Dear design office,

We sell garden machines online and want a robotic lawn mower with its charging dock, 20,000 sets a year. Our buyers have lawns of up to 2,500 m², want them mulched twice a week, and set the machine up themselves. Most machines that come back to us got stuck on a bank, missed the dock or were damaged in the parcel.

It should work on slopes of 40%, up and down. We need a cut at least 250 mm wide, and a height that the owner sets from 25 to 50 mm in steps of 5 mm or finer. Allow 120 W for cutting and 1.5 hours of mowing per charge, on 29 V, which our service benches test. It must park itself even when it arrives 25 mm to one side.

The mower may measure 820 x 600 x 300 mm, and the dock may cover 1000 x 650 mm of ground. Together they may weigh 18 kg. Packed, they must survive a fall from 80 cm.

Both live outdoors, to IP24. IEC 60335-2-107 applies. The mower must notice a touch from any side and being lifted, and the cutter must stand still within 2 seconds of a stop. Owners should be able to fit a new cutter by hand, and to read and change settings standing up.

The dock must take our mains unit (42 V, 3 A, on a 5 mm cable whose plug passes a 20 mm hole) and our 2.3 mm boundary wire.

The maker assembles in-house and has the usual suppliers of the garden trade: pressings, tube and welded frames, castings, turned, milled and sintered parts, plastics by moulding, blowing and vacuum forming, rubber, foam, springs, coatings, wiring and electronics.

Kind regards,
Product management

## Design

**What the bank asks of the drive**

The mower comes out at 15 kg and the dock at 2.1 kg. On 40% the weight pulls back with 147 N x 0.371 = 55 N. Rolling resistance of a tenth of the load adds 14 N. On a 240 mm wheel that makes 69 N x 0.12 m = 8.3 N m, or 4.1 N m a wheel. The gearmotors are rated at 6 N m and peak at 15. At 32 rpm they give 0.4 m/s.

Two more load cases follow from use. A hand that snatches the mower up by its handle pulls twice its weight, 294 N. A drop in the carton is taken as 40 g.

**Two driven wheels behind, the battery in front**

Two rear wheels drive and steer, and two casters carry the nose. Driving all four corners would grip better, but two more gearmotors of 1.33 kg each bring the set to 19.8 kg, over the limit. A 280 mm wheel under the same arch would stand 309 mm high, so 240 mm stays.

The battery lies low in the nose, its sixteen 21700 cells lengthwise, four abreast in two layers. That puts the centre of mass an estimated 79 mm ahead of the axle and 137 mm up, so the mower rears only at 79/137 = 58%. With the 1.35 kg pack at the rear, 418 mm further back, the centre moves 38 mm and the limit falls to 30%, which fails the brief.

Casters trail 22 mm, which leaves a wheelbase of 310 mm. Uphill the drive wheels carry 126 N and need a grip of 55/126 = 0.44. Downhill they carry only 78 N and need 0.70. That is the price of this layout, and wet turf has to prove it. The tyres need deeper lugs that bite, and a pull test must set their depth.

**Carrying a wheel outside a sealed tub**

The gearmotor's 12 mm shaft carries the wheel. Hung from the gearbox face alone, the tread would have a lever of 87 mm. One outboard 6001 bearing cuts it to 36 mm. A bump of three times 63 N then bends the shaft with 6.8 N m, or 40 MPa at the bearing. A PA6-GF30 housing holds this bearing and centres the gearbox, and both seats are bored in one set-up.

If the shaft's flats drove the plastic hub directly, 15 N m would press on it with about 46 MPa. A sintered steel driver with a 22 mm hexagon brings that down to about 7 MPa.

**One stiff blade that runs both ways**

Small swinging blades on a disc need less power, but they wear quickly on this area and the owner has to keep buying them. We use one bar of 42CrMo4, 1.9 mm thick and hardened, that sweeps 280 mm. It is ground on four edges, so reversing the motor brings up a fresh pair.

A brushless motor drives it directly: 0.36 N m x 330 rad/s = 119 W. The bar's inertia is about 0.0013 kg m², so a stop in 2 s takes 0.22 N m on average, plus the rotor's share. Three transistors short the windings to give it. A PP-GF30 shield ends 5 mm under the blade. Its front has seventeen slots, 8 mm wide, that let grass in standing.

**Height from a knob 150 mm away**

The knob belongs beside the other controls, behind the cutter. A small motor could set the height, but it adds a drive and its wiring for a job done a few times a season. Gears with 64, 60 and 16 teeth lead from the knob to a screw of 12 mm lead. Turning the knob 150° each way moves the motor's cup 20 mm each way on two 8 mm rods.

So coarse a screw does not hold itself. The unit, about 1.8 kg, turns the knob back with 18 N x 12 mm x 4/2π = 0.14 N m, and the bellows adds its own pull. A ball plunger of 14 to 25 N at 34 mm radius, in 45° notches, holds at least 0.48 N m. That leaves 0.34 N m for the bellows, whose pull has to be measured.

**A hood that feels the hedge**

Bumper switches sense only where they stand. Instead the whole hood floats on four springs, 6 mm lengthwise, 5 mm sideways and 5 mm up. Three magnets on it pass over Hall sensors inside the chassis, so no cable crosses to the hood. With open wheel arches a low object would meet the tyre and not the hood, so panels moulded onto the hood close them down to the skirts' lower edge. They stand 12 mm outside the wheels, clear of the sway. A wheel comes off only after the hood. The studs' feet catch under their caps, which is also meant to keep the hood on in a fall.

**One dry room**

Tub and lid enclose the battery, three boards and the motors. A 3 mm foam seal is squeezed to 2 mm under fourteen screws, an EPDM bellows closes the moving cup, and a membrane vent levels the pressure. At 40 g the battery pulls 530 N, or 132 N on each of its holder's four screws.

The blade's leads have slack for the 40 mm of lift. The lid's loom has a loop, so the lid can lie beside the tub once the sensor board's lead is unplugged.

**Stopping without the controller**

The stop button and a bar under the handle's grip both act on a relay and its latch. These take all three motors off the battery and brake them. The wheels' spring-applied brakes lose their current too, and close. The console lifts out on a coiled cord made from 1.6 m of cable, so settings are read standing up.

**Finding two contacts**

Contacts on top would need an arm over the mower. A flat pin that enters the nose is simpler and stays under a roof. Its tip is 15 mm wide, and the slot flares to 36 mm each side of centre, so it catches 28 mm off line. The pin's full width must also pass the funnel's throat. In a throat 104 mm wide it would rub beyond about 17 mm and nudge the hood, which the control would have to ignore. Ours is 136 mm wide and lets the pin pass up to 30 mm off line, so every touch counts while docking too.

The plate's hollow spine backs the column and leads the supply and the boundary wire up to the board. The cover lifts off without a lead.

**Tools for 20,000 sets**

At this volume the large shells pay for moulds. Hood, lid and dock cover are ASA, for sun. Skirts, plate and column are tough PP. The tub is PP-GF30, and handle, motor cup, axle housings and caster forks are PA6-GF30. All are drawn with draft and even walls, 3 to 3.5 mm on the large ones. The blade carrier is die-cast, the blade stamped, and studs and caster pins are headed from wire. Motors, bearings, shaft seals, O-rings, lead screw, battery and switches are bought.

**Building and opening it**

Bellows, guide rods and cup go into the tub first, then blade motor, shield and blade. Battery, main board, handle, gears and wheel drives follow, then the lid, wheels and mounts. The hood then drops on and is screwed from above, and knob and console come last. A battery change means taking off hood, lid and the battery's holder, 22 screws in all, so it is a workshop job.

**Verdict on each target**

- 20,000 sets a year: the processes suit it; assembly time has to be worked out.
- 2,500 m² twice a week: to be tested. 0.4 m/s x 0.28 m gives about 400 m²/h before overlap. At threefold overlap that is 37 hours of mowing a week, and about as long again on charge, or about twice as long in heavy grass.
- 40% slope: torque and rearing met by calculation; grip missed, above all downhill, until a pull test on wet turf has set the depth of the lugs. Gear friction and shorted windings alone might let a parked mower creep. A spring-applied brake on each motor therefore holds 0.05 N m x 130 = 6.5 N m at the wheel, where the bank asks for 55 N x 0.12 m / 2 = 3.3 N m.
- Cut width: met, 280 mm against 250. It leaves about 130 mm uncut along a wall.
- Cut height: met, 20 to 60 mm in steps of 2.9 mm, for 25 to 50 in steps of 5.
- 120 W and 29 V: met, 119 W at the blade from eight 3.6 V cells in series. But 5.1 A x 29 V - 119 W = 29 W heats a closed plastic cup; its temperature has to be worked out, and may call for an aluminium one.
- 1.5 hours: not shown yet, even with a new pack. At its full 120 W the blade motor draws 5.1 A. The wheels take 2 x 1.1 A x 4.1/6 = 1.5 A up a 40% bank and next to nothing down it, so 0.8 A on average, and brakes and boards 0.3 A. That makes 6.2 A x 1.5 h = 9.3 Ah of the pack's 10 Ah; 4.5 Ah would last 0.7 hours. The 7% left rests on estimated currents, so a full run must prove it. An aged pack will fall short of the target in heavy grass on a bank. That stays open: a third string of eight cells, about 0.7 kg, must be fitted in, or the buyer asked whether an aged pack counts.
- Docking 25 mm off line: the tip enters; sliding home is to be tested.
- Mower size: met, about 730 x 546 x 271 mm of 820 x 600 x 300.
- Dock area: met, 884 x 584 mm of 1000 x 650.
- Mass: met, 15 + 2.1 = 17.1 kg as drawn. That leaves 0.9 kg for the deeper lugs and perhaps an aluminium cup, or only 0.2 kg with a third string of cells.
- Fall from 80 cm: to be tested in its carton, which isn't drawn yet. To stay at 40 g, its cushions must give at least 800/40 = 20 mm.
- IP24, IEC 60335-2-107, touch and lift sensing, and the 2 s stop: to be tested.
- Cutter changed by hand: to be tested, since a new lock nut drags. If it takes a tool, the blade nut's 56 mm wings must grow.
- Settings read and changed standing: cord reach to be tested. The height knob needs a stoop; the buyer must be asked whether that will do.
- Mains unit and boundary wire: met, with a 20 mm hole and channels under the plate.
- Set up by the owner: to be tried with buyers, who face two cover screws, the wire's clamps and four pegs.

The model that follows doesn't have the deeper lugs yet. A mower that slides down a bank can hurt someone, so they hold up its release.

design.py (build123d, millimetres) builds the pieces and their assembly, and ends with product, the parts list, where each made piece names the folder of its shop programs. Its other words: bodies: what moves as one, the first standing still; joins: how the copies of a body hold; joints: a tree, each at 0 in the pose drawn; lifts_off: kept on by its weight, or free to be pulled out; stops: copies that meet at the end of a range; couples: gears, screws, belts and cables; followers: pushed along until they touch; springs: their two ends; cables: drawn only; order: each copy with the way it comes from, and how far; show: about six seconds of the product at work; bends: pressed aside as the other moves; yearly: how many are made in a year; spec: the ratings, loads, sizes and flows of such a product; turn: leaves its place by turning; drives: what moves each axis; tools: tool points with their payload; unit: two parts of one bought reducer or screw. Part 1 of 4:

FILE: design.py
"""Robotic lawn mower on its charging dock. x forward, y left, z up; the origin is on the floor under the drive axle."""
import math
from functools import cache

from build123d import *


WALL, THIN, RIB = 3, 2, 1.8  # large mouldings, small mouldings, ribs
SIDES = (1, -1)  # left, right
GROUND = 8  # the mower stands on the dock plate's studs
BOSS, PILOT, CLEAR = 8.4, 3.3, 4.5  # for 4.2 thread-forming screws
SMALL_BOSS, SMALL_PILOT, SMALL_CLEAR = 6, 2.3, 3.2  # for 2.9 thread-forming screws
WELL = 11  # room for a screw head and its driver
PRESS, GLUE = 0.09, 0.08  # interference of a press fit in plastic; play of a glued seat

# Drive wheels; sizes along the axle count from the centre plane
TYRE_D, TYRE_W, WHEEL_FACE = 240, 44, 255
AXLE_Z, TREAD_MID = GROUND + TYRE_D / 2, WHEEL_FACE - TYRE_W / 2
LUGS, LUG_H, RIM_R, CAP_R, DISH = 24, 4.5, 112, 93.5, 11
SWOOSH = [(-40, 58, 3), (-44, -48, 42), (68, -2, 3), (63, 24, 3), (-2, 15, 36), (-15, 67, 3)]  # raised band in the dish
HUB_IN, HUB_OUT, TYRE_KEY_R = 211, 232, 101
HOOK_X, HOOK_Y, HOOK_T, HOOK_W, BARB = 50, 14, 1.8, 8, 0.6  # the cap's four snap hooks
AXLE_D, AXLE_FLATS, AXLE_TIP, AXLE_TAP = 12, 9, HUB_OUT - 0.5, 16  # the gearmotor's long shaft
DRIVER_HEX, DRIVER_NOSE = 22, 16  # steel driver in the hub
FLANGE_AT, FLANGE_T, FLANGE_SCREWS = 146, 4.5, [(i * 37, j * 14) for i in SIDES for j in SIDES]
AXLE_BEARING_AT, BEARING_W, AXLE_SEAL_AT, BARREL_END, SEAT_D = 193, 8, 203, 210, 28  # bearing 6001-2RS; seal 12 x 28 x 7 in an H8 seat to DIN 3760
GEARBOX_D, GEARBOX_L, DRIVE_L, DRIVE_PCD, DRIVE_PILOT, PILOT_L = 52, 80, 118, 44, 32, 3
BRAKE_D, BRAKE_L, DRIVE_PLUG = 28, 20, -18  # spring-applied brake behind the motor; x of the socket beside it

# Hood
BELT_Z, TAIL_Z, KNEE_Z, CROWN_Z = 127, 94, 131, 290  # lower edge at the sides and at the tail; where the flank starts and ends leaning
HEM_STEP = (150, 184)  # half widths between which the lower edge climbs from the tail
FLANK = [(445, 0), (436, 68), (409, 136), (366, 191), (310, 228), (235, 254), (139, 267), (30, 269), (-70, 265), (-140, 252), (-219, 211)]  # half plan at the knee
TAIL = [(-219, 211), (-258, 135), (-277, 68), (-283, 0)]
LEAN_SIDE, LEAN_TAIL = 0.15, 0.25  # mm inward for each mm of height
# Roof rows: x, height on the centre line, half width and height of the spine, height at the foot of its step, height at ROOF_HALF
ROOF = [(-300, 202, 175, 182, 178, 148), (-232, 228, 172, 206, 202, 168), (-160, 251, 168, 226, 221, 171), (-90, 266, 167, 241, 235, 178), (-15, 274, 175, 245, 237, 184),
        (65, 276, 187, 242, 226, 185), (140, 272, 194, 231, 209, 182), (205, 262, 190, 222, 206, 174), (265, 249, 177, 212, 203, 164), (322, 232, 159, 203, 198, 150),
        (372, 212, 135, 192, 188, 135), (415, 190, 108, 178, 175, 119), (455, 165, 82, 158, 156, 100)]
ROOF_HALF, STEP_W = 290, 12
ARCH = [(80, 150, 122), (120, 164, 131), (160, 176, 140), (195, 180, 146), (230, 168, 145), (280, 140, 138)]  # y, half length, height over the axle
ARCH_X, ARCH_BLEND, WHEEL_CUT_R, GUARD_FACE = 6, 22, 133, 273  # the last is the half width over the panels that close the arches
OPENING = [(38, 0), (28, 20), (-10, 46), (-60, 74), (-119, 104), (-162, 122), (-205, 135), (-250, 137), (-310, 124)]  # half plan of the V
RIM_Z = [(276, 8), (275, 8), (272, 8), (265, 8), (250, 6), (237, 4), (223, 3), (208, 3), (186, 3)]  # roof height at each point of the V, and the drop of its bevel
RIM_W, WINDOW_Z = 13, 122
PANEL = [(379, 0, 400), (369, 80, 22), (280, 138, 400), (170, 181, 300), (20, 190, 500), (-58, 188, 40), (-106, 140, 10), (-5, 81, 500), (58, 34, 70), (71, 0, 40)]  # x, y, corner radius
PANEL_GAP, PANEL_T = 0.3, 2.8
PANEL_SCREWS = [(300, 60, 223), (165, 158, 226), (-50, 152, 244)]  # x, y, foot of the panel's boss
COMB_X, COMB_PITCH, COMB_DEPTH = 170, 46, 8  # honeycomb under the roof
NOSE_Z, NOSE_HALF, NOSE_RISE = 176, 92, 18  # oval docking mouth
THROAT_X, THROAT_HALF, THROAT_RISE, MOUTH_X = 395, 68, 14.5, 411  # the pin's full width passes 30 off centre
FUNNEL_SCREW = (393, 100, 177)
MAGNET_X, MAGNET_Z, REAR_MAGNET = 305, 196, (-38, 120, 244)  # Hall sensors in the chassis watch the nose and both sides of the tail
SKIRT_Z, SKIRT_PROUD, SKIRT_TAPER = 72, 1.5, {"front": 10, "rear": 4}
SKIRT_CREASE, SKIRT_FACETS, FACET_DEPTH = 108, (3, 4, 5), 0.8  # the front skirt leans in under its crease, with a slanted step at these points of the flank
# Towers that carry the skirts: x, y, top, and the direction of the rib to the wall
SKIRT_TOWERS = {"front": [(175, 238, 171, 83), (268, 219, 167, 71), (343, 177, 164, 56)], "rear": [(-168, 211, 183, 117), (-216, 160, 188, 153)]}

# Hood mounts: x, y and height of the seat; the hood floats on four springs
MOUNTS = [(316, 131, 162), (-120, 164, 180)]
MOUNT_H, FLOAT, SWAY, LIFT, STUD_D, STUD_FOOT, MOUNT_SCREW = 38, 6, 5, 5, 8, 21, 23  # float lengthwise, sway sideways
SPRING_D, SPRING_WIRE, SPRING_SEAT = 26, 1.4, 31
KEY_H, KEY_PLAY, KEY_LEAD = 3, 0.2, 0.6  # a socket on each mount's head takes the hood's hexagonal well, so that the stud can't turn with its screw

# Chassis
TUB_REAR = -198  # leaves 35 of finger room ahead of the handle, under the console
TUB = [(378, 66, 12), (275, 70, 20), (225, 134, 25), (TUB_REAR, 134, 14)]  # half plan at the rim
FLOOR_Z, TUB_TOP, TUB_WALL, FLANGE_W, SEAL_GAP, SEAL_T = 92, 162, 3.5, 7, 2, 3
LID_Z = TUB_TOP + SEAL_GAP
LID_SCREWS = [(362, 79), (260, 109), (195, 146), (75, 146), (-60, 146), (-175, 146), (-210, 66)]
LID_PEG, PEG_D, LID_CLEAR, GROOVE_H = (-77, 146), 4.4, 5.2, 1.4  # two pegs beside the knob locate the lid, and a groove the seal
DECK_Z, DECK_TILT, LID_NOSE_Z, LID_WALL = 240, 15, 192, 3.2
SOCKET_X, SOCKET_HALF, SOCKET_Z, CONTACT_Y, CONTACT_T = 338, 20, 169, 9, 0.46  # slot for the dock's pin
SOCKET_FLARE = (358, 0.8)  # from this x the slot opens by so much a side for each mm, and catches the pin 28 off centre
CONTACT_SCREW_X, CONTACT_W, INSERT_L = 346, 10, 4
SENSOR_AT, SENSOR_SIZE, SENSOR_SCREW, SENSOR_PLUGS = (305, 0, 176), (40, 104), 44, {"loom": -11, "contacts": 12}
LID_BOARD_AT, LID_BOARD, LID_BOARD_SCREW, LID_PLUGS = (REAR_MAGNET[0], 0, 226), (26, 252), 76, {"console": 96, "stop": 58, "rain": -60, "loom": -97}
RAIN_PINS, RAIN_Z = [(-168, -123), (-178, -123)], 207
BATTERY_X, BATTERY, BATTERY_LEAD, PAD_T = 288, (150, 88, 46), 20, 3  # 16 cells 21700, lengthwise
HOLDER_SCREWS = [(BATTERY_X + i * 45, j * 53) for i in SIDES for j in SIDES]
MAIN_AT, MAIN_SIZE, MAIN_SCREWS = (-130, 0, 110), (116, 236), [(-50, 108), (-50, -4), (-50, -108), (50, 110), (50, 48), (50, -48)]
BOARD_T, MAIN_REST, REST_D = 1.6, (41, -108), 3.6  # a plain post backs the board where the front loom is plugged in
HANDLE_X, HANDLE_R, HANDLE_TOP, HANDLE_FOOT, HANDLE_HALF, HANDLE_SWEEP, GRIP_SWEEP = -22, 236, 207, 178, 15, 31.5, 19  # the bow is an arc about HANDLE_X
HANDLE_SCREWS, HANDLE_SEAT = (24.5, 28.5), 191  # degrees along the bow, and the top of the tub's posts
TRIGGER_Z, TRIGGER_TRAVEL, TRIGGER_GUIDE, TRIGGER_SEAT = 168, 2, 14, 177  # the bar under the grip, on which the hand bears; its guides in degrees along the bow
MICROSWITCH, MICROSWITCH_TOP, HANDLE_LEAD = (5.3, 13.3, 7), 203, (70, 132)  # y and z at which its lead enters the tub
STOP, STOP_X, STOP_FOOT, STOP_TOP = [(31, 0, 9), (-21, 47, 4)], 0, 246.5, 263
STOP_FLANGE = [(37, 24, 6), (-24, 64, 5)]  # fills the tip of the V
LABEL = [(-84, 45, 4), (-86, 68, 4), (-113, 88, 4), (-115, 43, 4)]  # shallow field in the deck
PIVOT_X, PIVOT_Z, PIVOT_D, TONGUE, STOP_SWING = 46, 247, 4, 11, 3.2  # the button hinges under the hood
KEEPER, STOP_POSTS, PLUNGER_Z, STOP_TRAVEL = (52.6, 18, 249.2), [(-13, 31), (-13, -31), (16, 0)], 247, 3
VENT_AT, CORD_WELL, CORD_WELL_Z, CORD_D = (20, 90), (-136, 66), 170, 3.5
COIL_X, COIL_R, COIL_HALF, COIL_TURNS = -178.5, 10.5, 50, 24  # the console's coiled cord, 1.6 m of it
GLAND_D, GLAND_HOLE, GLAND_L, GLAND_H = 12, 12.3, 7.5, 9  # strain reliefs M12 x 1.5

# Console, in its own tilted frame: forward, left, up from its face
CONSOLE_AT, CONSOLE_T, CONSOLE_SEAM, CONSOLE_PROUD = (-170, 0, 224), 22, -11, 4
CONSOLE = [(36, 90, 12), (-44, 116, 16), (-69, 40, 200), (-69, -40, 200), (-44, -116, 16), (58, -84, 30), (56, -36, 22), (36, -14, 20)]
FASCIA = [(26, 68, 3), (-12, 76, 3), (-16, 88, 3), (-43, 97, 4), (-61, 36, 150), (-61, -30, 150), (-50, -71, 3), (-7, -63, 2), (2, -37, 20), (26, -33, 2)]
DISPLAY_AT, DISPLAY, DISPLAY_FRAME = (-14, 15), (56, 80), 3
KEYS = {"left": [(14, 82, 15, 14, 4), (-31, 74, 17, 17, 4)], "right": [(-26, -48, 22, 16, 5), (22, -61, 42, 42, 20)]}  # place, size, corner radius
KEY_ROCKER, SWITCH_H, KEY_WEB = 11, 5, 0.6  # the round pad rocks on four switches PTS647, 5 high
KEY_PIP, PAD_DISH = 11, 26
CONSOLE_BOARD_Z, CONSOLE_SCREWS, CONSOLE_PEGS, CONSOLE_LEAD = -9.1, [(-34, 99), (-34, -99), (25, 42), (26, -22)], [(-12, 84), (-12, -84)], (16, -50)

# Cutting height: knob, gears, lead screw and the motor's cup, drawn at 40 mm
KNOB_X, KNOB_D, KNOB_Z, KNOB_TOP, KNOB_SHAFT, KNOB_SWING, LEVELS = -72, 70, 253, 270, 12, 150, 15
KNOB_STUB = 10  # hexagon
MODULE, KNOB_TEETH, IDLER_TEETH, PINION_TEETH, GEAR_Z, GEAR_W = 1.5, 64, 60, 16, 200, 8
IDLER_X = KNOB_X + MODULE * (KNOB_TEETH + IDLER_TEETH) / 2
LEAD_X = IDLER_X + MODULE * (IDLER_TEETH + PINION_TEETH) / 2
LEAD, LEAD_D, JOURNAL_D, LEAD_FOOT, NUT_SCREW = 12, 10, 6, 104, 12
STROKE = LEAD * KNOB_SWING / 360 * KNOB_TEETH / PINION_TEETH
IDLER_SHIFT = -0.3  # profile shift in modules: room for the nylon to swell
DETENT_R, STOP_LUG_R = 34, 42
DETENT_WAY, HOLD_DOWN_R, END_PLAY = -55, 55, 0.2  # the detent stands beside a leg of the bridge, where a washer over the teeth holds the gear down on it
BRIDGE_Z, BRIDGE_LEGS, LEG_Z = 194, [(50, 76), (-62, 52)], 110
ROD_AT, ROD_D, ROD_L, BUSH_Z = (100, 52), 8, 110, (136, 174)
BLADE_X, CUP_D, CUP_Z, CUP_TOP, COLLAR_D, COLLAR_TOP = 136, 76, 78, 156, 86, 104
MOTOR_D, MOTOR_L, MOTOR_PCD, MOTOR_PILOT, MOTOR_SHAFT, MOTOR_SHOULDER = 63, 70, 52, 28, 12, 15
CUT_D, CUT_Z, BLADE_W, BLADE_T, BLADE_SEAT = 280, GROUND + 40, 50, 1.9, 62
CRANK_R, CRANK_ANGLE, BEND_R, EDGE_L, EDGE_ANGLE, DRIVE_PEG = 34, 30, 4, 70, 22, 17
SHIELD_R, SHIELD_DROP, SLEEVE_D = 150, 5, 7  # its rim ends 5 under the blade; steel sleeves take the motor screws' pull
INLETS, INLET_STEP, INLET_W, INLET_TOP = 17, 6, 8, CUT_Z + 11  # slots through which the grass comes in standing, too narrow for a finger

# Casters
CASTER_AT, CASTER_D, CASTER_W, TRAIL = (332, 104), 80, 30, 22
CASTER_Z, FORK_Z, FORK_HALF, TOWER_Z, PIN_D = GROUND + CASTER_D / 2, 91, 17, 107, 8
CASTER_BORE, CASTER_HUB = PIN_D + 0.2, FORK_HALF - 0.5  # the wheel's plain bearing and half its length

# Dock
PLATE, PLATE_Z = [(562, 292, 10), (-322, 258, 10)], 6.5
STUD_W, STUD_PITCH, STUD_FIELD = 5.4, 15.5, (395, 360)  # the studs end in an arc: its x on the centre line, and its radius
LANE = (-195, 85)  # rear end and half width of the smooth lane under the blade
PEGS, PEG_WELL = [(515, 246), (-282, 220)], 42
SPINE, SPINE_HALF, SPINE_Z = (60, 450, 518), 32, 28  # hollow spine that backs the column: x of its start, its full height and its end
WIRE_WAY, CABLE_CHANNEL = 4.4, (11, 5.2)  # notches for the boundary wire on the centre line; width and height of the way out at the front
HEAD = [(36, 358, 556, 543, 128), (130, 360, 545, 521, 118), (200, 361, 533, 499, 114), (295, 363, 484, 446, 109)]  # cover rows: z, rear x, front x, x of the front corners, half width
HEAD_ROOF, HEAD_CROWN, HEAD_EDGE = [(345, 280), (450, 251), (570, 194)], 5, 11  # x and height on the centre line; fall at 140 to the side; edge radius
HEAD_HEM = [(330, 243), (420, 212, 120), (462, 186, 36), (468, 56), (503, 56), (590, 28)]  # the cover's lower edge, seen from the side
HEAD_SCREW, HEAD_SCOOP = (492, 120, 56), 20
HEAD_PANEL = [(507, 0, 36), (478, 58, 90), (398, 79, 6), (394, 0, 600)]
LAMP, LAMP_X = [(495, 0, 8), (483, 22, 40), (460, 38, 3)], 474
HEAD_PEGS, STEM_D = [(420, 52)], 4
FRAME = [(463, PLATE_Z, 0), (460, 191, 8), (418, 207, 80), (371, 224, 0)]  # the black wall that faces the mower
FRAME_HALF, FRAME_SCREW, SADDLE_SCREW, FRAME_RIB_Y = 104, (510, 62), (473, 20), 46
CABLE_WAY, CABLE_HOLE, CABLE_COLLAR = (494, 0), 20, 25  # the supply's plug passes the hole
DOCK_BOARD_AT, DOCK_BOARD, DOCK_BOARD_SCREW, DOCK_BOARD_REST = (460, 0, 210), (54, 140), (-5, 62), (-2, 8)
PIN_TIP, PIN_NOSE, PIN_Z, PIN_H = 344, 12, 174, 10
PIN_FOOT, PIN_SCREWS = (39, 32, 4), [(11, 26), (33, 26)]  # drop from the pin's middle, half width and thickness; drop and y of its screws
LEAF_T, LEAF_W, LEAF_ROOT, LEAF_TOUCH = 0.64, 8, 408, 363

# Crimp ring terminal M3
RING_TERMINAL_HOLE = 3.2  # hole in the ring
RING_TERMINAL_B = 5.7  # ring's outer diameter
RING_TERMINAL_T = 0.75  # ring thickness
RING_TERMINAL_F = 5  # from the stud's axis to the sleeve
RING_TERMINAL_H = 10  # sleeve length
RING_TERMINAL_BARREL = 3.3  # barrel's outer diameter; its bore is BARREL - 2 T
RING_TERMINAL_BARRELL = 4.8  # barrel length
RING_TERMINAL_SLEEVE = 4.3  # sleeve diameter before crimping


def mirrored(half):
    """A whole outline from its left half, which runs from front to rear."""
    return [*half, *((x, -y, *rest) for x, y, *rest in reversed(half) if y)]


def outline(points, z=0, inset=0):
    """A closed wire through corners (x, y, radius), drawn in by inset."""
    corners = [Vector(p[0], p[1], z) for p in points]
    hand = math.copysign(1, sum(a.X * b.Y - b.X * a.Y for a, b in zip(corners, corners[1:] + corners[:1])))
    bends = []
    for k, corner in enumerate(corners):
        u, v = (corner - corners[k - 1]).normalized(), (corners[(k + 1) % len(corners)] - corner).normalized()
        turn = math.atan2(u.cross(v).Z, u.dot(v))
        inward = Vector(-u.Y - v.Y, u.X + v.X).normalized() * hand
        corner += inward * (inset / math.cos(turn / 2))
        if len(points[k]) < 3 or not points[k][2]:
            bends.append((corner,))
            continue
        convex = math.copysign(1, turn * hand)
        radius = max(points[k][2] - inset * convex, 0.5)
        reach = radius * math.tan(abs(turn) / 2)
        bends.append((corner - u * reach, corner + inward * (convex * radius * (1 / math.cos(turn / 2) - 1)), corner + v * reach))
    edges = []
    for bend, after in zip(bends, bends[1:] + bends[:1]):
        if len(bend) > 1:
            edges.append(Edge.make_three_point_arc(*bend))
        edges.append(Edge.make_line(bend[-1], after[0]))
    return Wire(edges)


def slope(degrees):
    return math.tan(math.radians(degrees))


def prism(points, z0, z1, draft=1, inset=0):
    """The outline at z0, narrowing by the draft toward z1."""
    if not draft:
        return Solid.extrude(Face(outline(points, z0, inset)), (0, 0, z1 - z0))
    foot, top = outline(points, z0, inset), outline(points, z1, inset + abs(z1 - z0) * slope(draft))
    sides = [Face(Wire.make_polygon([a @ 0, a @ 1, b @ 1, b @ 0])) if a.geom_type == GeomType.LINE else Face.make_surface_from_curves(a, b) for a, b in zip(foot.edges(), top.edges())]
    return Solid(Shell([Face(foot), *sides, Face(top)]))


def oblong(x, y, length, width, radius=0):
    return [(x + i * length / 2, y + j * width / 2, radius) for i, j in ((1, 1), (-1, 1), (-1, -1), (1, -1))]


def peg(x, y, z0, z1, d, draft=1):
    """A round boss or hole of diameter d at z0, narrowing by the draft toward z1."""
    foot, height = Plane((x, y, z0), z_dir=(0, 0, z1 - z0)), abs(z1 - z0)
    return Solid.make_cone(d / 2, d / 2 - height * slope(draft), height, foot) if draft else Solid.make_cylinder(d / 2, height, foot)


def boss(x, y, tip, root, d=BOSS):
    """A screw boss of diameter d at its tip."""
    return peg(x, y, tip, root, d, -0.5)


def hole(x, y, z0, z1, d):
    return peg(x, y, z0, z1, d, 0)


def seat(x, y, floor, mouth, d):
    """A moulded seat that grips a part of diameter d at its floor, and opens by the least draft."""
    return peg(x, y, floor, mouth, d - 0.1, -0.6)


def rib(a, b, z0, z1, thick=RIB, draft=0.5):
    """A straight rib from a to b, thick at its root z0."""
    a, b = Vector(*a), Vector(*b)
    across = Vector(a.Y - b.Y, b.X - a.X).normalized() * (thick / 2)
    return prism([tuple(p)[:2] for p in (a + across, a - across, b - across, b + across)], z0, z1, draft)


def turned(profile):
    """A solid of revolution about z from corners (r, z, radius)."""
    return Solid.revolve(Face(Plane.XZ * outline(profile)), 360, Axis.Z)


def drilled(z0, z1, d):
    """A blind hole on the axis that ends in the drill's point."""
    return turned([(0, z0), (d / 2, z0), (d / 2, z1), (0, z1 + math.copysign(d / 2 / slope(59), z1 - z0))])


def across_y(points, half, inset=0):
    """A side view (x, z, radius) drawn out to both sides."""
    return Plane.XZ * prism(points, -half, half, 0, inset)


def polar(radius, degrees, x=0, y=0):
    return x + radius * math.cos(math.radians(degrees)), y + radius * math.sin(math.radians(degrees))


def both(points):
    return [(x, side * y, *rest) for x, y, *rest in points for side in SIDES]


def ring(radius, count, first=0, x=0, y=0):
    return [polar(radius, first + 360 * k / count, x, y) for k in range(count)]


def flatted(d, across, z0, z1, flats=1, draft=0):
    """A round shaft or bore with one flat toward +x, or two."""
    near = across - d / 2 if flats == 1 else across / 2
    far = -d if flats == 1 else -near
    return peg(0, 0, z0, z1, d, draft) & prism(oblong((near + far) / 2, 0, near - far, 2 * d), z0, z1, draft)


def hexagon(across, x=0, y=0):
    return ring(across / math.sqrt(3), 6, 0, x, y)


def drawn_in(points, inset):
    """An open curve that runs anticlockwise, moved inward by inset."""
    moved = []
    for k, (x, y) in enumerate(points):
        way = (Vector(*points[min(k + 1, len(points) - 1)]) - Vector(*points[max(k - 1, 0)])).normalized()
        moved.append((x - way.Y * inset, y + way.X * inset))
    return moved


# ---------------------------------------------------------------- the hood's skin


def plan(z, inset, lean=None):
    """The outline of hood and skirts at height z."""
    rise = z - KNEE_Z
    side_in, tail_in = (inset + rise * (k if lean is None else lean) for k in (LEAN_SIDE, LEAN_TAIL))
    flank = drawn_in([(x, -y) for x, y in FLANK[:0:-1]] + FLANK, side_in)
    tail = drawn_in(TAIL + [(x, -y) for x, y in TAIL[-2::-1]], tail_in)
    corner = Vector(*flank[-1]) + (Vector(*flank[-2]) - Vector(*flank[-1])).normalized() * (0.9 * tail_in - 0.5 * side_in) * 1.15
    flank[0] = tail[-1] = (corner.X, -corner.Y)
    flank[-1] = tail[0] = (corner.X, corner.Y)
    steps = [math.dist(a, b) for a, b in zip(FLANK, FLANK[1:])]
    run = [sum((steps[::-1] + steps)[:k]) for k in range(len(flank))]
    return Wire([Edge.make_spline([Vector(x, y, z) for x, y in flank], parameters=run), Edge.make_spline([Vector(x, y, z) for x, y in tail], parameters=list(range(len(tail))))])


@cache
def flank_body(inset, low):
    return Solid.make_loft([plan(low, inset, slope(1.5)), plan(KNEE_Z, inset), plan(CROWN_Z, inset)], ruled=True)


@cache
def roof_body(wall):
    sections = []
    for k, (x, top, half, edge, foot, low) in enumerate(ROOF):
        before, after = ROOF[max(k - 1, 0)], ROOF[min(k + 1, len(ROOF) - 1)]
        fall = (after[1] - before[1]) / (after[0] - before[0])
        sink = wall * math.hypot(1, fall, 0.3)
        left = [(half - wall / 3, edge - sink), (half + STEP_W - wall / 3, foot - sink), (ROOF_HALF, low - sink), (ROOF_HALF, 50)]
        ring = [Vector(x, y, z) for y, z in left + [(-y, z) for y, z in left[::-1]]]
        spine = Edge.make_bezier(ring[-1], (x, 0, 2 * top - edge - sink), ring[0])
        sections.append(Wire([spine, *(Edge.make_line(a, b) for a, b in zip(ring, ring[1:]))]))
    return Solid.make_loft(sections)


@cache
def arch_body(wall, side):
    sections = []
    for y, half, high in ARCH:
        crown = [Vector(ARCH_X + (half - wall) * math.cos(t), side * y, AXLE_Z + (high - wall) * math.sin(t)) for t in (k * math.pi / 12 for k in range(13))]
        sections.append(Wire([Edge.make_spline(crown, [(0, 0, 1), (0, 0, -1)], parameters=list(range(13))), Edge.make_line(crown[-1], crown[0])]))
    return Solid.make_loft(sections)


@cache
def top_body(wall):
    """Roof and wheel arches, blended."""
    body = roof_body(wall).fuse(*(arch_body(wall, side) for side in SIDES))
    valleys = [e for e in body.edges() if e.center().Z > BELT_Z + 40 and all(abs(v.X) < 200 for v in e.vertices()) and min(abs(v.Y) for v in e.vertices()) < ARCH[-1][0] - 1]
    return body.fillet(ARCH_BLEND + wall, valleys)


def vee(inset, heights):
    """The V's outline, at one height or at a height for each of its points."""
    heights = heights if isinstance(heights, list) else [heights] * len(OPENING)
    line = drawn_in([(x, -y) for x, y in OPENING[:0:-1]] + OPENING, inset)
    steps = [math.dist(a, b) for a, b in zip(OPENING, OPENING[1:])]
    points = [Vector(x, y, z) for (x, y), z in zip(line, heights[:0:-1] + heights)]
    return Wire([Edge.make_spline(points, parameters=[sum((steps[::-1] + steps)[:k]) for k in range(len(line))]), Edge.make_line(points[-1], points[0])])


@cache
def bevel_body(wall):
    """The room over the bevel that runs round the V."""
    sink = 1.2 * wall
    high = [z + drop / 2 + 2 - sink for z, drop in RIM_Z]
    low = [z - 1.25 * drop - sink for z, drop in RIM_Z]
    return Solid.make_loft([vee(-1.5 * RIM_W, CROWN_Z + 10), vee(-1.5 * RIM_W, high), vee(RIM_W / 4, low), vee(RIM_W / 4, BELT_Z + 20)], ruled=True)


@cache
def opening_body(grow=0):
    return Solid.make_loft([vee(1.5 - grow, WINDOW_Z - grow), vee(-1 - grow, CROWN_Z)], ruled=True)


@cache
def hood_body(wall):
    return (top_body(wall) & flank_body(wall, TAIL_Z - 6 - wall)).cut(bevel_body(wall))


def hem(lift=0):
    """All that lies under the hood's lower edge, which steps down at the tail."""
    step = [(300, BELT_Z), (HEM_STEP[1], BELT_Z), (HEM_STEP[0], TAIL_Z), (-HEM_STEP[0], TAIL_Z), (-HEM_STEP[1], BELT_Z), (-300, BELT_Z), (-300, 0), (300, 0)]
    return (Plane.YZ * prism(step, -330, 0, 0, -lift)).fuse(prism(oblong(240, 0, 480, 600), 0, BELT_Z + lift, 0))


def wheel_room(grow=0):
    cut = [(WHEEL_CUT_R + 4, 20), (WHEEL_CUT_R + 2, AXLE_Z + WHEEL_CUT_R, WHEEL_CUT_R), (-WHEEL_CUT_R - 2, AXLE_Z + WHEEL_CUT_R, WHEEL_CUT_R), (-WHEEL_CUT_R - 4, 20)]
    return [Plane.XZ * prism(cut, side * 225, side * 300, 0, -grow) for side in SIDES]


def wheel_guards():
    """Panels that close the wheel arches down to the skirts' lower edge, each with a rim that runs into the hood's skin."""
    outside = prism(oblong(0, 0, 400, 2 * GUARD_FACE), SKIRT_Z, CROWN_Z, 1)
    inside = prism(oblong(0, 0, 400, 2 * (GUARD_FACE - WALL)), SKIRT_Z - 1, CROWN_Z, 1)
    return [(shell & outside).cut(room & inside, flank_body(WALL / 2, SKIRT_Z - 5)) for shell, room in zip(wheel_room(WALL + 1), wheel_room(1))]


def oval(x, half, rise):
    return Wire.make_ellipse(half, rise, Plane((x, 0, NOSE_Z), x_dir=(0, 1, 0), z_dir=(1, 0, 0)))


def mouth(grow=0):
    return Solid.make_loft([oval(THROAT_X + 5, NOSE_HALF + grow, NOSE_RISE + grow), oval(FLANK[0][0] + 15, NOSE_HALF + 1 + grow, NOSE_RISE + 1 + grow)], ruled=True)


def honeycomb():
    cells = [(COMB_X + i * COMB_PITCH * math.sqrt(3) / 2, (j - (4 - abs(i)) / 2) * COMB_PITCH) for i in range(-2, 3) for j in range(5 - abs(i))]
    walls = [prism(hexagon(COMB_PITCH + RIB + 0.6, x, y), CROWN_Z, KNEE_Z + 90, 0.5) for x, y in cells]
    rooms = [prism(hexagon(COMB_PITCH - RIB - 0.6, x, y), CROWN_Z, KNEE_Z + 90, -0.5) for x, y in cells]
    return walls[0].fuse(*walls[1:]).clean().cut(*rooms).cut(roof_body(WALL + COMB_DEPTH))


HOOD_MAGNETS = [(MAGNET_X, 0, MAGNET_Z), *both([REAR_MAGNET])]


def hood_wells():
    """x, y and the floor of each screw well in the hood."""
    return [(x, y, z + MOUNT_H + WALL) for x, y, z in both(MOUNTS)] + both(PANEL_SCREWS)


def well_hexagon(x=0, y=0):
    """The outside of a mount's well at its foot."""
    return [(*corner, 1) for corner in hexagon(WELL + 2 * THIN, x, y)]


def hood_bosses():
    """The bosses under the hood, cored down to its wall."""
    skirts = [(x, y, top, BOSS - 0.8, PILOT) for towers in SKIRT_TOWERS.values() for x, y, top, _ in both(towers)]
    funnel = [(x, y, z, SMALL_BOSS, SMALL_PILOT) for x, y, z in both([FUNNEL_SCREW])]
    magnets = [boss(x, y, z, CROWN_Z, 13.6).cut(hole(x, y, z, z + 5, 10 + GLUE), peg(x, y, z + 5, CROWN_Z, 9)) for x, y, z in HOOD_MAGNETS]
    return [boss(x, y, z, CROWN_Z, d).cut(peg(x, y, z, CROWN_Z, bore + 0.1, 0.5)) for x, y, z, d, bore in skirts + funnel] + magnets


def make_hood():
    with BuildPart() as room:
        add(hood_body(WALL))
        wells = [prism(well_hexagon(x, y), z + MOUNT_H, CROWN_Z, -1) for x, y, z in both(MOUNTS)]
        wells += [peg(x, y, z - WALL, CROWN_Z, WELL + 2 * THIN, -1) for x, y, z in both(PANEL_SCREWS)]
        add([honeycomb(), *wells, *hood_bosses()], mode=Mode.SUBTRACT)
    with BuildPart() as hood:
        add(hood_body(0))
        add(room.part, mode=Mode.SUBTRACT)
        add([hem(), opening_body(), mouth(), *wheel_room()], mode=Mode.SUBTRACT)
        add(wheel_guards())
        wells = [peg(x, y, z, CROWN_Z, WELL, -1).fuse(hole(x, y, z - WALL, z, CLEAR)) for x, y, z in hood_wells()]
        add(wells, mode=Mode.SUBTRACT)
    return hood.part


def make_top_panel():
    with BuildPart() as under:
        add(Pos(Z=PANEL_GAP) * top_body(0))
        add([boss(x, y, z, CROWN_Z, BOSS - 0.6).cut(hole(x, y, z, CROWN_Z, PILOT)) for x, y, z in both(PANEL_SCREWS)], mode=Mode.SUBTRACT)
    with BuildPart() as panel:
        add(Pos(Z=PANEL_GAP + PANEL_T) * top_body(0))
        add(prism(mirrored(PANEL), MAGNET_Z, CROWN_Z, 0), mode=Mode.INTERSECT)
        add(under.part, mode=Mode.SUBTRACT)
    return panel.part


def funnel_body(wall):
    inset = wall + 0.3
    back = wall > 0
    return Solid.make_loft([oval(THROAT_X - back, THROAT_HALF - 1.6 * (wall + back), THROAT_RISE - wall - 0.2 * back), oval(MOUTH_X + wall / 2, NOSE_HALF - inset, NOSE_RISE - inset),
                            oval(FLANK[0][0] + 15 + back, NOSE_HALF + 0.6 - inset, NOSE_RISE + 0.6 - inset)], ruled=True)


def make_nose_funnel():
    x, y, z = FUNNEL_SCREW
    with BuildPart() as funnel:
        add(funnel_body(0))
        add(Pos(X=0.8) * (roof_body(0) & flank_body(0, TAIL_Z)), mode=Mode.INTERSECT)
        for side in SIDES:
            add(prism([(x - 6, side * (y + 6), 2), (x - 6, side * (y - 22)), (THROAT_X + 3, side * (THROAT_HALF + 3)), (MOUTH_X - 3, side * (y - 20)), (x + 6, side * (y + 6), 2)], z - 2.5, z, 0))
            add(hole(x, side * y, z - 3, z, SMALL_CLEAR), mode=Mode.SUBTRACT)
        add(funnel_body(THIN), mode=Mode.SUBTRACT)
    return funnel.part


def skirt_body(end, wall):
    past = wall / WALL
    crease = [plan(SKIRT_CREASE, wall - SKIRT_PROUD + 0.6, 0)] if end == "front" else []
    return Solid.make_loft([plan(SKIRT_Z - past, SKIRT_TAPER[end] - SKIRT_PROUD + wall, 0), *crease, plan(BELT_Z + 1 + past, wall - SKIRT_PROUD, 0)], ruled=True)


def skirt_facet(k, side):
    """A flat that starts at a slanted step and runs out toward the nose."""
    point, before, after = (Vector(x, side * y) for x, y in (FLANK[k], FLANK[k - 1], FLANK[k + 1]))
    ahead = (before - after).normalized()
    out, taper = Vector(-ahead.Y, ahead.X) * side, SKIRT_TAPER["front"]
    rise = (out * (taper - 0.6) + Vector(0, 0, SKIRT_CREASE - SKIRT_Z)).normalized()
    foot = point - out * (taper - SKIRT_PROUD + FACET_DEPTH) + Vector(0, 0, SKIRT_Z)
    return Solid.extrude(Face(Wire.make_polygon([foot + ahead * u + rise * v for u, v in ((-14, -3), (45, -3), (45, 30), (6, 30))])), out * 4 + Vector(0, 0, 0.5))


def skirt(end):
    """A band that leans in under the hood's edge, on hollow towers."""
    towers = [(x, side * y, top, side * way) for x, y, top, way in SKIRT_TOWERS[end] for side in SIDES]
    with BuildPart() as room:
        add(skirt_body(end, WALL))
        add([rib((x, y), polar(45, way, x, y), SKIRT_Z - 2, (BELT_Z if end == "front" else TAIL_Z) - 3, 2.6) for x, y, _, way in towers], mode=Mode.SUBTRACT)
    with BuildPart() as band:
        add(skirt_body(end, 0))
        if end == "front":
            add([skirt_facet(k, side) for k in SKIRT_FACETS for side in SIDES], mode=Mode.SUBTRACT)
        add(room.part, mode=Mode.SUBTRACT)
        add(hem(-0.2), mode=Mode.INTERSECT)
        split(bisect_by=Plane.YZ.offset((WHEEL_CUT_R + 9) * (1 if end == "front" else -1)), keep=Keep.TOP if end == "front" else Keep.BOTTOM)
        add([peg(x, y, top, SKIRT_Z, WELL + 2 * THIN - 1, -0.6) for x, y, top, _ in towers])
        add([peg(x, y, top - WALL, SKIRT_Z, WELL - 1, -0.6) for x, y, top, _ in towers], mode=Mode.SUBTRACT)
        add([hole(x, y, top - WALL, top, CLEAR) for x, y, top, _ in towers], mode=Mode.SUBTRACT)
    return band.part


def make_front_skirt():
    return skirt("front")


def make_rear_skirt():
    return skirt("rear")


# ---------------------------------------------------------------- hood mounts, about their seat


def make_mount_cap():
    with BuildPart() as cap:
        add(prism([(MOUNT_SCREW + 11, 0, 5), (0, 25, 18), (-MOUNT_SCREW - 11, 0, 5), (0, -25, 18)], 0, WALL, 0))
        add(peg(0, 0, WALL, WALL + 5, SPRING_SEAT))
        add(peg(0, 0, WALL, WALL + 5, SPRING_D + 0.4, -1), mode=Mode.SUBTRACT)
        with BuildSketch():
            RectangleRounded(STUD_D + 2 * FLOAT, STUD_D + 2 * SWAY, 8.5)
            with Locations((MOUNT_SCREW, 0), (-MOUNT_SCREW, 0)):
                Circle(CLEAR / 2)
        extrude(amount=WALL, mode=Mode.SUBTRACT)
    return cap.part


def make_mount_stud():
    with BuildPart() as stud:
        add(turned([(0, -LIFT - 3), (STUD_FOOT / 2, -LIFT - 3, 0.6), (STUD_FOOT / 2, -LIFT), (STUD_D / 2, -LIFT), (STUD_D / 2, MOUNT_H - 0.5), (STUD_D / 2 - 0.5, MOUNT_H), (0, MOUNT_H)]))
        add([hole(0, 0, MOUNT_H, MOUNT_H - 10, 4), hole(0, 0, MOUNT_H, MOUNT_H - 13, 3.3)], mode=Mode.SUBTRACT)  # M4
    return stud.part


def make_mount_head():
    rim = MOUNT_H + KEY_H
    with BuildPart() as head:
        add(peg(0, 0, MOUNT_H, MOUNT_H - WALL - 5, SPRING_SEAT + 0.1))
        add(peg(0, 0, MOUNT_H - WALL, MOUNT_H - WALL - 5, SPRING_D + 0.4, -1), mode=Mode.SUBTRACT)
        add(peg(0, 0, MOUNT_H - WALL, MOUNT_H - WALL - 5, STUD_D + 5))
        add(prism(well_hexagon(), MOUNT_H, rim, 1, -KEY_PLAY - THIN))
        add([prism(well_hexagon(), MOUNT_H, rim, -1, -KEY_PLAY), prism(well_hexagon(), rim - KEY_LEAD, rim, -45, -KEY_PLAY)], mode=Mode.SUBTRACT)
        add(hole(0, 0, MOUNT_H, 0, STUD_D - PRESS), mode=Mode.SUBTRACT)
    return head.part


def make_mount_spring():
    with BuildPart() as spring:
        with BuildSketch():
            Circle(SPRING_D / 2)
            Circle(SPRING_D / 2 - SPRING_WIRE, mode=Mode.SUBTRACT)
        extrude(amount=MOUNT_H - 2 * WALL)
    return spring.part


def pleats(foot_r, top_r, root_r, crest_r, z0, z1, cuff, count):
    """The inner line of a bellows from cuff to cuff."""
    pitch = (z1 - z0 - 2 * cuff) / count
    folds = [(crest_r if k % 2 else root_r, z0 + cuff + k * pitch / 2) for k in range(1, 2 * count)]
    return [(foot_r, z0), (foot_r, z0 + cuff), *folds, (top_r, z1 - cuff), (top_r, z1)]


def bellows(line, thick, cuff):
    with BuildPart() as boot:
        add(turned([*((r + (thick if 1 < k < len(line) - 2 else cuff), z) for k, (r, z) in enumerate(line)), *line[::-1]]))
    return boot.part


CUFF_T = 2  # of the cup's bellows, under its cable ties
MOUNT_PLEATS = pleats(0.945 * SPRING_SEAT / 2, 0.945 * SPRING_SEAT / 2, 14.4, 20.2, WALL + 1, MOUNT_H - 3, 4.5, 2)
CUP_PLEATS = pleats(COLLAR_D / 2 - 0.3, CUP_D / 2 - 0.4, 39, 47.3, FLOOR_Z + WALL + 2, CUP_TOP - WALL, 7.5, 4)


def make_mount_boot():
    return bellows(MOUNT_PLEATS, 1.6, 3)


# ---------------------------------------------------------------- chassis

TUB_PLAN = mirrored(TUB)
CONSOLE_PLACE = Location(CONSOLE_AT, (0, -DECK_TILT, 0))
AXLE_PLACES = [Location((0, 0, AXLE_Z), (-90 * side, 0, 0)) for side in SIDES]
HANDLE_BOLTS = both([polar(HANDLE_R, 180 - angle, HANDLE_X) for angle in HANDLE_SCREWS])
MOUNT_BOLTS = [(x + i * MOUNT_SCREW, y, z) for x, y, z in both(MOUNTS) for i in SIDES]
INSIDE_Z = FLOOR_Z + TUB_WALL
HOLDER_Z = INSIDE_Z + 13
SOCKET_TOP = BUSH_Z[0] - STROKE
TUB_GLAND = Location((TUB_REAR + (TUB_TOP - HANDLE_LEAD[1]) * slope(1), *HANDLE_LEAD), (0, -91, 0))


def flange(z0, z1):
    """The rim on which tub and lid meet, with an ear at each screw and peg."""
    ears = [oblong(x, y, 16, 13, 4.5) for x, y in both(LID_SCREWS)] + [oblong(x + 4, y, 22, 13, 4.5) for x, y in both([LID_PEG])]
    return [prism(TUB_PLAN, z0, z1, 0, -FLANGE_W), *(prism(ear, z0, z1, 0) for ear in ears)]


def tub_gland_hole(reach):
    y, z = HANDLE_LEAD
    return Plane.YZ * hole(y, z, TUB_REAR + TUB_WALL + 1, TUB_REAR - reach, GLAND_HOLE)


def tub_body(wall):
    return prism(TUB_PLAN, TUB_TOP + wall, FLOOR_Z + wall, 1, wall - wall * slope(1))


def rear_seat(x, y, z, wall):
    return prism(oblong(x, y, 2 * MOUNT_SCREW + 18, 43, 16), z - wall, TUB_TOP - WALL - wall, -1.5, wall)


def make_tub():
    (cx, cy), (fx, fy, _), (rx, ry, _) = CASTER_AT, *MOUNTS
    wall_y, under = TUB[2][1], TUB_TOP - WALL
    wings = [[(cx + 26, 66), (cx + 26, fy + 23, 16), (fx - 34, fy + 23, 16), (fx - 50, 76)], [(rx + 40, wall_y), (rx + 37, ry + 25, 16), (rx - 37, ry + 25, 16), (rx - 40, wall_y)],
             [(TUB_REAR + 2, 130), (-232, 130, 10), (-248, 102, 10), (-246, 84, 6), (TUB_REAR + 2, 84)]]
    with BuildPart() as outside:
        add(tub_body(0))
        add(flange(under, TUB_TOP))
        add(prism(TUB_PLAN, TUB_TOP, TUB_TOP + GROOVE_H, 0, -FLANGE_W).cut(prism(TUB_PLAN, TUB_TOP, LID_Z, 0, 1.1 - FLANGE_W)))  # the two lips of the seal's groove
        add(prism(TUB_PLAN, TUB_TOP, TUB_TOP + GROOVE_H, 0, 1.9))
        for side in SIDES:
            add([prism([(x, side * y, *r) for x, y, *r in wing], under, TUB_TOP, 0) for wing in wings])
            add([peg(cx, side * cy, TOWER_Z, under, 27.4, -0.5), rear_seat(rx, side * ry, MOUNTS[1][2], 0)])
            add(rear_seat(rx, side * ry, MOUNTS[1][2], WALL), mode=Mode.SUBTRACT)
            add([rib((cx + dx, side * (cy - 6)), (cx + 2 * dx, side * 66), under, TOWER_Z + 6, 2.6) for dx in (-8, 8)])
            add([rib((x, side * (wall_y - 2)), (x, side * (wall_y + 12)), under, under - 24, 2.4) for x in (rx - 20, rx + 20)])
            add([rib((TUB_REAR + 3, side * y), (x, side * y), under, under - 34, 2.8) for x, y in ((-242, 88), (-231, 124))])  # under the handle's posts
        for x, y, z in both(MOUNTS):  # pockets in which the studs' feet float
            add(prism(oblong(x, y, 2 * FLOAT + STUD_FOOT + 6, 2 * SWAY + STUD_FOOT + 8, 17), z - WALL, z - LIFT - 3 - 2.5, 1))
        add([boss(x, y, z - 13, z - WALL) for x, y, z in MOUNT_BOLTS])
        add([boss(x, y, LID_Z, TUB_TOP) for x, y in both(LID_SCREWS)] + [boss(x, y, LID_Z - 14, under) for x, y in both(LID_SCREWS)])
        add([peg(x, y, TUB_TOP, LID_Z + 4, PEG_D + 0.1, 0.5).fuse(peg(x, y, LID_Z + 4, LID_Z + 7, PEG_D - 0.1, 20)) for x, y in both([LID_PEG])])
        add([peg(x, y, HANDLE_SEAT, TUB_TOP, WELL + 2.6, -0.7) for x, y in HANDLE_BOLTS])
        for place in AXLE_PLACES:  # pads for the axle housings, flat on top to stay clear of the rim
            add([(place * boss(0, 0, FLANGE_AT, wall_y - 2, GEARBOX_D + 9)).split(Plane.XY.offset(under - 1.5), Keep.BOTTOM), *(place * boss(x, y, FLANGE_AT, wall_y - 2) for x, y in FLANGE_SCREWS)])
    with BuildPart() as tub:
        add(outside.part)
        add(tub_body(TUB_WALL), mode=Mode.SUBTRACT)
        add(boss(BLADE_X, 0, COLLAR_TOP, INSIDE_Z, COLLAR_D))
        add([boss(x, y, LEG_Z, INSIDE_Z) for x, y in both(BRIDGE_LEGS)] + [boss(x, y, HOLDER_Z, INSIDE_Z) for x, y in HOLDER_SCREWS])
        add([*(boss(MAIN_AT[0] + x, y, MAIN_AT[2], INSIDE_Z, SMALL_BOSS) for x, y in MAIN_SCREWS), boss(MAIN_AT[0] + MAIN_REST[0], MAIN_REST[1], MAIN_AT[2], INSIDE_Z, REST_D)])
        add([boss(x, y, SOCKET_TOP, INSIDE_Z, ROD_D + 5) for x, y in both([ROD_AT])] + [boss(LEAD_X, 0, LEAD_FOOT, INSIDE_Z, JOURNAL_D + 5)])
        add([rib((x, -wall_y + 3), (x, wall_y - 3), INSIDE_Z, INSIDE_Z + 6, 2.2) for x in (-95, -35, 30, 205)])
        add([rib((-95, y), (262, y * 0.5), INSIDE_Z, INSIDE_Z + 5, 2.2) for y in (-118, 118)])
        add(peg(BLADE_X, 0, COLLAR_TOP, FLOOR_Z, COLLAR_D - 2 * WALL, -1), mode=Mode.SUBTRACT)
        add([hole(x, y, LEG_Z, INSIDE_Z, PILOT) for x, y in both(BRIDGE_LEGS)] + [hole(x, y, HOLDER_Z, INSIDE_Z, PILOT) for x, y in HOLDER_SCREWS], mode=Mode.SUBTRACT)
        add([hole(MAIN_AT[0] + x, y, MAIN_AT[2], MAIN_AT[2] - 10, SMALL_PILOT) for x, y in MAIN_SCREWS], mode=Mode.SUBTRACT)
        add([hole(x, y, SOCKET_TOP, INSIDE_Z, ROD_D - PRESS) for x, y in both([ROD_AT])] + [hole(LEAD_X, 0, LEAD_FOOT, INSIDE_Z, JOURNAL_D + 0.3)], mode=Mode.SUBTRACT)
        add([hole(x, y, LID_Z, LID_Z - 14, PILOT) for x, y in both(LID_SCREWS)] + [hole(x, y, z, z - 13, PILOT) for x, y, z in MOUNT_BOLTS], mode=Mode.SUBTRACT)
        add([hole(x, y, HANDLE_SEAT, under, CLEAR) for x, y in HANDLE_BOLTS] + [peg(x, y, HANDLE_SEAT - WALL, under, WELL - 1.8, -0.7) for x, y in HANDLE_BOLTS], mode=Mode.SUBTRACT)
        add([prism(oblong(x, y, 2 * FLOAT + STUD_FOOT + 1, 2 * SWAY + STUD_FOOT + 1, 15), z - LIFT - 3, z, -1) for x, y, z in both(MOUNTS)], mode=Mode.SUBTRACT)
        for x, y in both([CASTER_AT]):  # two seats for bearings 608
            add([hole(x, y, TOWER_Z, TOWER_Z + 7, 22 - PRESS), hole(x, y, TUB_TOP, TUB_TOP - 7, 22 - PRESS), peg(x, y, TUB_TOP - 7, TOWER_Z + 7, 20.2, 0.5)], mode=Mode.SUBTRACT)
        add(tub_gland_hole(1), mode=Mode.SUBTRACT)
        for place in AXLE_PLACES:
            add([place * peg(0, 0, wall_y - 6, FLANGE_AT, GEARBOX_D + 0.6, -0.5), *(place * hole(x, y, FLANGE_AT, FLANGE_AT - 13, PILOT) for x, y in FLANGE_SCREWS)], mode=Mode.SUBTRACT)
    return tub.part


def make_main_seal():
    with BuildPart() as seal:
        add(prism(TUB_PLAN, 0, SEAL_T, 0, 1.5 - FLANGE_W))
        add(prism(TUB_PLAN, 0, SEAL_T, 0, 1.5), mode=Mode.SUBTRACT)
    return seal.part


def deck_point(forward, up=0):
    """x and z of a point of the console's frame."""
    point = (CONSOLE_PLACE * Pos(forward, 0, up)).position
    return point.X, point.Z


DECK_X = CONSOLE_AT[0] + (DECK_Z + CONSOLE_PROUD / math.cos(math.radians(DECK_TILT)) - CONSOLE_AT[2]) / slope(DECK_TILT)
LEAD_OUT = (COIL_X + 3 * COIL_R, COIL_HALF, CORD_WELL_Z)  # where the console's cord leaves the lid
CONE_TOP, CONE_SKIN = 6 - CONSOLE_T, 1.2  # two cones locate the console, and magnets hold it through their tops


LID_SIDE = [(400, TUB_TOP - 9), (400, LID_NOSE_Z), (280, LID_NOSE_Z, 20), (205, 224, 90), (70, DECK_Z, 200), (DECK_X, DECK_Z, 30), (*deck_point(-100, -CONSOLE_PROUD),), (deck_point(-100)[0], TUB_TOP - 9)]


def lid_body(wall):
    rim = [(deck_point(u, CONSOLE_SEAM)[0], y, r) for u, y, r in CONSOLE]
    recess = [rim[0], (*rim[1][:2], 30), (-270, rim[1][1] + 1, 0), (-270, rim[4][1] - 1, 0), (*rim[4][:2], 30), *rim[5:]]
    floor = CONSOLE_PLACE * prism(oblong(0, 0, 300, 300), -CONSOLE_T - wall, 60, 0)
    flare, opening = SOCKET_FLARE
    slot = prism(mirrored([(flare + 35, SOCKET_HALF + 35 * opening, 0), (flare, SOCKET_HALF, 10), (SOCKET_X, SOCKET_HALF, 3)]), SOCKET_Z - wall, 210, -0.5, -wall)
    body = prism(TUB_PLAN, LID_Z - wall, DECK_Z + 10, 1.5, wall - wall * slope(1.5)) & across_y(LID_SIDE, 200, wall)
    body = body.fuse(peg(KNOB_X, 0, KNOB_Z - 1 - wall, DECK_Z - 10 - wall, KNOB_D - 8 - 1.5 * wall, -15))
    well = prism(oblong(CORD_WELL[0] - 45, 0, 90, 2 * CORD_WELL[1], 12), CORD_WELL_Z - wall, 215, -1, -wall)  # holds the cord, and drains to the rear
    return body.cut(prism(recess, 170, 260, -1, -0.6 - wall) & floor, slot).cut(well)


def cones(foot, top, d):
    """A cone of diameter d at its top, at each of the console's two seats."""
    return [peg(x, y, top, foot, d, -20) for x, y in CONSOLE_PEGS]


LID_BOARD_BOLTS = both([(SENSOR_AT[0], SENSOR_SCREW, SENSOR_AT[2]), (LID_BOARD_AT[0], LID_BOARD_SCREW, LID_BOARD_AT[2])])

def make_lid():
    (kx, ky, kz), (px, py) = KEEPER, LID_PEG
    contacts = both([(CONTACT_SCREW_X, CONTACT_Y)])
    with BuildPart() as room:
        add(lid_body(LID_WALL))
        add([peg(KNOB_X, 0, KNOB_Z - 12, KNOB_Z, 27, -1), peg(KNOB_X, 0, GEAR_Z + GEAR_W + 4.5, KNOB_Z, KNOB_SHAFT + 5.8, -1)], mode=Mode.SUBTRACT)
        add([boss(x, y, z + BOARD_T, DECK_Z, SMALL_BOSS) for x, y, z in LID_BOARD_BOLTS] + [boss(x, y, RAIN_Z, DECK_Z, 6.4) for x, y in RAIN_PINS], mode=Mode.SUBTRACT)
        add([*(boss(x, y, SOCKET_Z - INSERT_L, SOCKET_Z, 8) for x, y in contacts), *(boss(kx, side * ky, kz - 14, DECK_Z, BOSS - 1) for side in SIDES)], mode=Mode.SUBTRACT)
        add([rib((x, -140), (x, 140), DECK_Z, z, 2) for x, z in ((110, 226), (170, 218))], mode=Mode.SUBTRACT)
    with BuildPart() as lid:
        add(lid_body(0))
        add(flange(LID_Z, LID_Z + WALL))
        add([CONSOLE_PLACE * cone for cone in cones(-CONSOLE_T - 0.5, CONE_TOP, 14.8)])
        add([rib((TUB_REAR + 3.5, side * 6), (TUB_REAR + 3.5, side * (CORD_WELL[1] + 2)), CORD_WELL_Z, CORD_WELL_Z + 18, 2.4) for side in SIDES])  # keep the cord in its well
        add([rib((SOCKET_X - 1, y + side * (CONTACT_W / 2 + 1)), (x + 9, y + side * (CONTACT_W / 2 + 1)), SOCKET_Z, SOCKET_Z + 1.5, 1.6) for x, y in contacts for side in SIDES])  # each contact lies between two ribs
        add(prism(LABEL, DECK_Z - 15, DECK_Z + 1, 0).cut(across_y(LID_SIDE, 200, 0.4)), mode=Mode.SUBTRACT)
        add(rib((KNOB_X - 33, 0), (KNOB_X - 46, 0), DECK_Z - 7.5, DECK_Z + 1, 2))  # index for the knob's ticks
        add([boss(kx, side * ky, kz, DECK_Z) for side in SIDES] + [rib((PIVOT_X - 6, side * (TONGUE + 1.7)), (kx + 3, side * (TONGUE + 1.7)), DECK_Z, kz - 0.3, 2.8) for side in SIDES])
        add(prism(oblong(PIVOT_X, 0, PIVOT_D + 0.3, 2 * TONGUE + 6.6), PIVOT_Z - PIVOT_D / 2 - 0.1, kz, 0), mode=Mode.SUBTRACT)  # saddles of the stop button
        add(room.part, mode=Mode.SUBTRACT)
        add([CONSOLE_PLACE * cone for cone in cones(-CONSOLE_T - LID_WALL - 0.5, CONE_TOP - CONE_SKIN, 11.3)], mode=Mode.SUBTRACT)
        add([hole(x, y, LID_Z, LID_Z + WALL, LID_CLEAR) for x, y in both(LID_SCREWS)] + [hole(kx, side * ky, kz, kz - 12.2, PILOT) for side in SIDES], mode=Mode.SUBTRACT)
        add([hole(px, py, LID_Z, LID_Z + WALL, PEG_D + 0.2), prism(oblong(px, -py, PEG_D + 0.2, PEG_D + 1.6, 2), LID_Z, LID_Z + WALL, 0)], mode=Mode.SUBTRACT)
        # Seat of the shaft seal 12 x 22 x 7; the bore under it bears at its top only, so that the knob's shaft may lean
        add([hole(KNOB_X, 0, KNOB_Z - 1, KNOB_Z - 8, 21.8), peg(KNOB_X, 0, KNOB_Z - 8, GEAR_Z, KNOB_SHAFT + 0.45, -1.3)], mode=Mode.SUBTRACT)
        add([hole(STOP_X, 0, DECK_Z, DECK_Z - 4, 16.2), hole(*VENT_AT, DECK_Z, DECK_Z - 4, 12.2)], mode=Mode.SUBTRACT)
        add([hole(x, y, SOCKET_Z, SOCKET_Z - INSERT_L, 4) for x, y in contacts], mode=Mode.SUBTRACT)  # for brass inserts M3
        add([hole(x, y, z, z + BOARD_T + 10, SMALL_PILOT) for x, y, z in LID_BOARD_BOLTS] + [hole(x, y, RAIN_Z, DECK_Z, 3 + GLUE) for x, y in RAIN_PINS], mode=Mode.SUBTRACT)
        add(hole(*LEAD_OUT, CORD_WELL_Z - LID_WALL, GLAND_HOLE), mode=Mode.SUBTRACT)
    return lid.part


def bow(section, sweep):
    """A section (radius, z, corner radius) swept along the handle's arc."""
    return Location((HANDLE_X, 0, 0), (0, 0, 180 - sweep)) * Solid.revolve(Face(Plane.XZ * outline(section)), 2 * sweep, Axis.Z)


def bar(half, top, foot):
    lean = (top - foot) * slope(2)
    return [(HANDLE_R - half, foot), (HANDLE_R + half, foot), (HANDLE_R + half - lean, top, half - 3), (HANDLE_R - half + lean, top, half - 3)]


def bow_ends(sweep, foot):
    """The part of the bow that lies within sweep, with draft on its ends."""
    return prism([(HANDLE_X, 0), polar(340, 180 - sweep, HANDLE_X), polar(340, 180 + sweep, HANDLE_X)], foot, HANDLE_TOP + 15, 2)


GRIP_PEGS, GRIP_SEAT = both([polar(HANDLE_R, 180 - 10.5, HANDLE_X)]), HANDLE_TOP - WALL - 1
TRIGGER_BOLTS, HANDLE_MID = both([polar(HANDLE_R, 180 - TRIGGER_GUIDE, HANDLE_X)]), HANDLE_X - HANDLE_R
MICROSWITCH_Z = MICROSWITCH_TOP - MICROSWITCH[2]
TRIGGER_TIP = MICROSWITCH_Z - TRIGGER_TRAVEL - 0.7


def make_handle():
    top, foot = HANDLE_TOP, HANDLE_FOOT
    pocket = oblong(HANDLE_MID, 0, *MICROSWITCH[:2])
    with BuildPart() as room:
        add(bow(bar(HANDLE_HALF - WALL, top - WALL, foot - 1), HANDLE_SWEEP + 3) & bow_ends(HANDLE_SWEEP - 0.7, foot - 1))
        add([rib(polar(HANDLE_R - 16, 180 + side * angle, HANDLE_X), polar(HANDLE_R + 16, 180 + side * angle, HANDLE_X), top, foot + 6, 2.2) for angle in (7, 14, 21) for side in SIDES], mode=Mode.SUBTRACT)
    with BuildPart() as handle:
        add(bow(bar(HANDLE_HALF, top, foot), HANDLE_SWEEP + 3) & bow_ends(HANDLE_SWEEP, foot))
        add(room.part, mode=Mode.SUBTRACT)
        add([boss(x, y, HANDLE_SEAT, top - 2, BOSS - 0.6) for x, y in HANDLE_BOLTS] + [hole(x, y, GRIP_SEAT, top - 2, 12) for x, y in GRIP_PEGS])
        add([boss(x, y, TRIGGER_SEAT, top - 2, BOSS - 0.8) for x, y in TRIGGER_BOLTS] + [prism(pocket, top - 2, MICROSWITCH_TOP - 4, 1, -RIB)])
        add([peg(x, y, HANDLE_SEAT, top - WALL, PILOT + 0.1, 0.5) for x, y in HANDLE_BOLTS] + [hole(x, y, top, GRIP_SEAT, 4.2) for x, y in GRIP_PEGS], mode=Mode.SUBTRACT)
        add([peg(x, y, TRIGGER_SEAT, top - WALL, PILOT + 0.1, 0.5) for x, y in TRIGGER_BOLTS] + [prism(pocket, MICROSWITCH_TOP, MICROSWITCH_TOP - 4, 0, PRESS / 2)], mode=Mode.SUBTRACT)
    return handle.part


def trigger_body(wall):
    rim, half = HANDLE_FOOT - TRIGGER_TRAVEL + wall, HANDLE_HALF + 1 - wall
    section = [(HANDLE_R - half, rim), (HANDLE_R + half, rim), (HANDLE_R + half - 0.4, TRIGGER_Z + wall, 6.5 - wall), (HANDLE_R - half + 0.4, TRIGGER_Z + wall, 6.5 - wall)]
    sweep = GRIP_SWEEP - math.degrees(wall / HANDLE_R)
    return bow(section, GRIP_SWEEP + 3) & prism([(HANDLE_X, 0), polar(340, 180 - sweep, HANDLE_X), polar(340, 180 + sweep, HANDLE_X)], rim, TRIGGER_Z - 1, 2)


def make_handle_trigger():
    """A rounded bar that closes the bow from below. It hangs on two washers; a hand that lifts the mower pushes it up against the bow, and opens the switch."""
    with BuildPart() as trigger:
        add(trigger_body(0))
        add(trigger_body(2.5), mode=Mode.SUBTRACT)
        add([peg(x, y, TRIGGER_SEAT + THIN, TRIGGER_Z + 1, WELL + 2 * THIN, -1) for x, y in TRIGGER_BOLTS] + [peg(HANDLE_MID, 0, TRIGGER_TIP, TRIGGER_Z + 1, 3.2, -1)])
        add([peg(x, y, TRIGGER_SEAT, TRIGGER_Z, WELL, -1) for x, y in TRIGGER_BOLTS] + [hole(x, y, TRIGGER_SEAT, TRIGGER_SEAT + THIN, BOSS - 0.3) for x, y in TRIGGER_BOLTS], mode=Mode.SUBTRACT)
    return trigger.part


def make_handle_grip():
    top, foot = HANDLE_TOP, HANDLE_FOOT
    with BuildPart() as grip:
        add(bow(bar(HANDLE_HALF + 2.5, top + 2.5, foot), GRIP_SWEEP + 3) & bow_ends(GRIP_SWEEP, foot))
        add(bow(bar(HANDLE_HALF + 0.2, top, foot - 1), GRIP_SWEEP + 4), mode=Mode.SUBTRACT)
        add([hole(x, y, top, GRIP_SEAT - 3.5, 4) for x, y in GRIP_PEGS])  # for push-on washers
    return grip.part
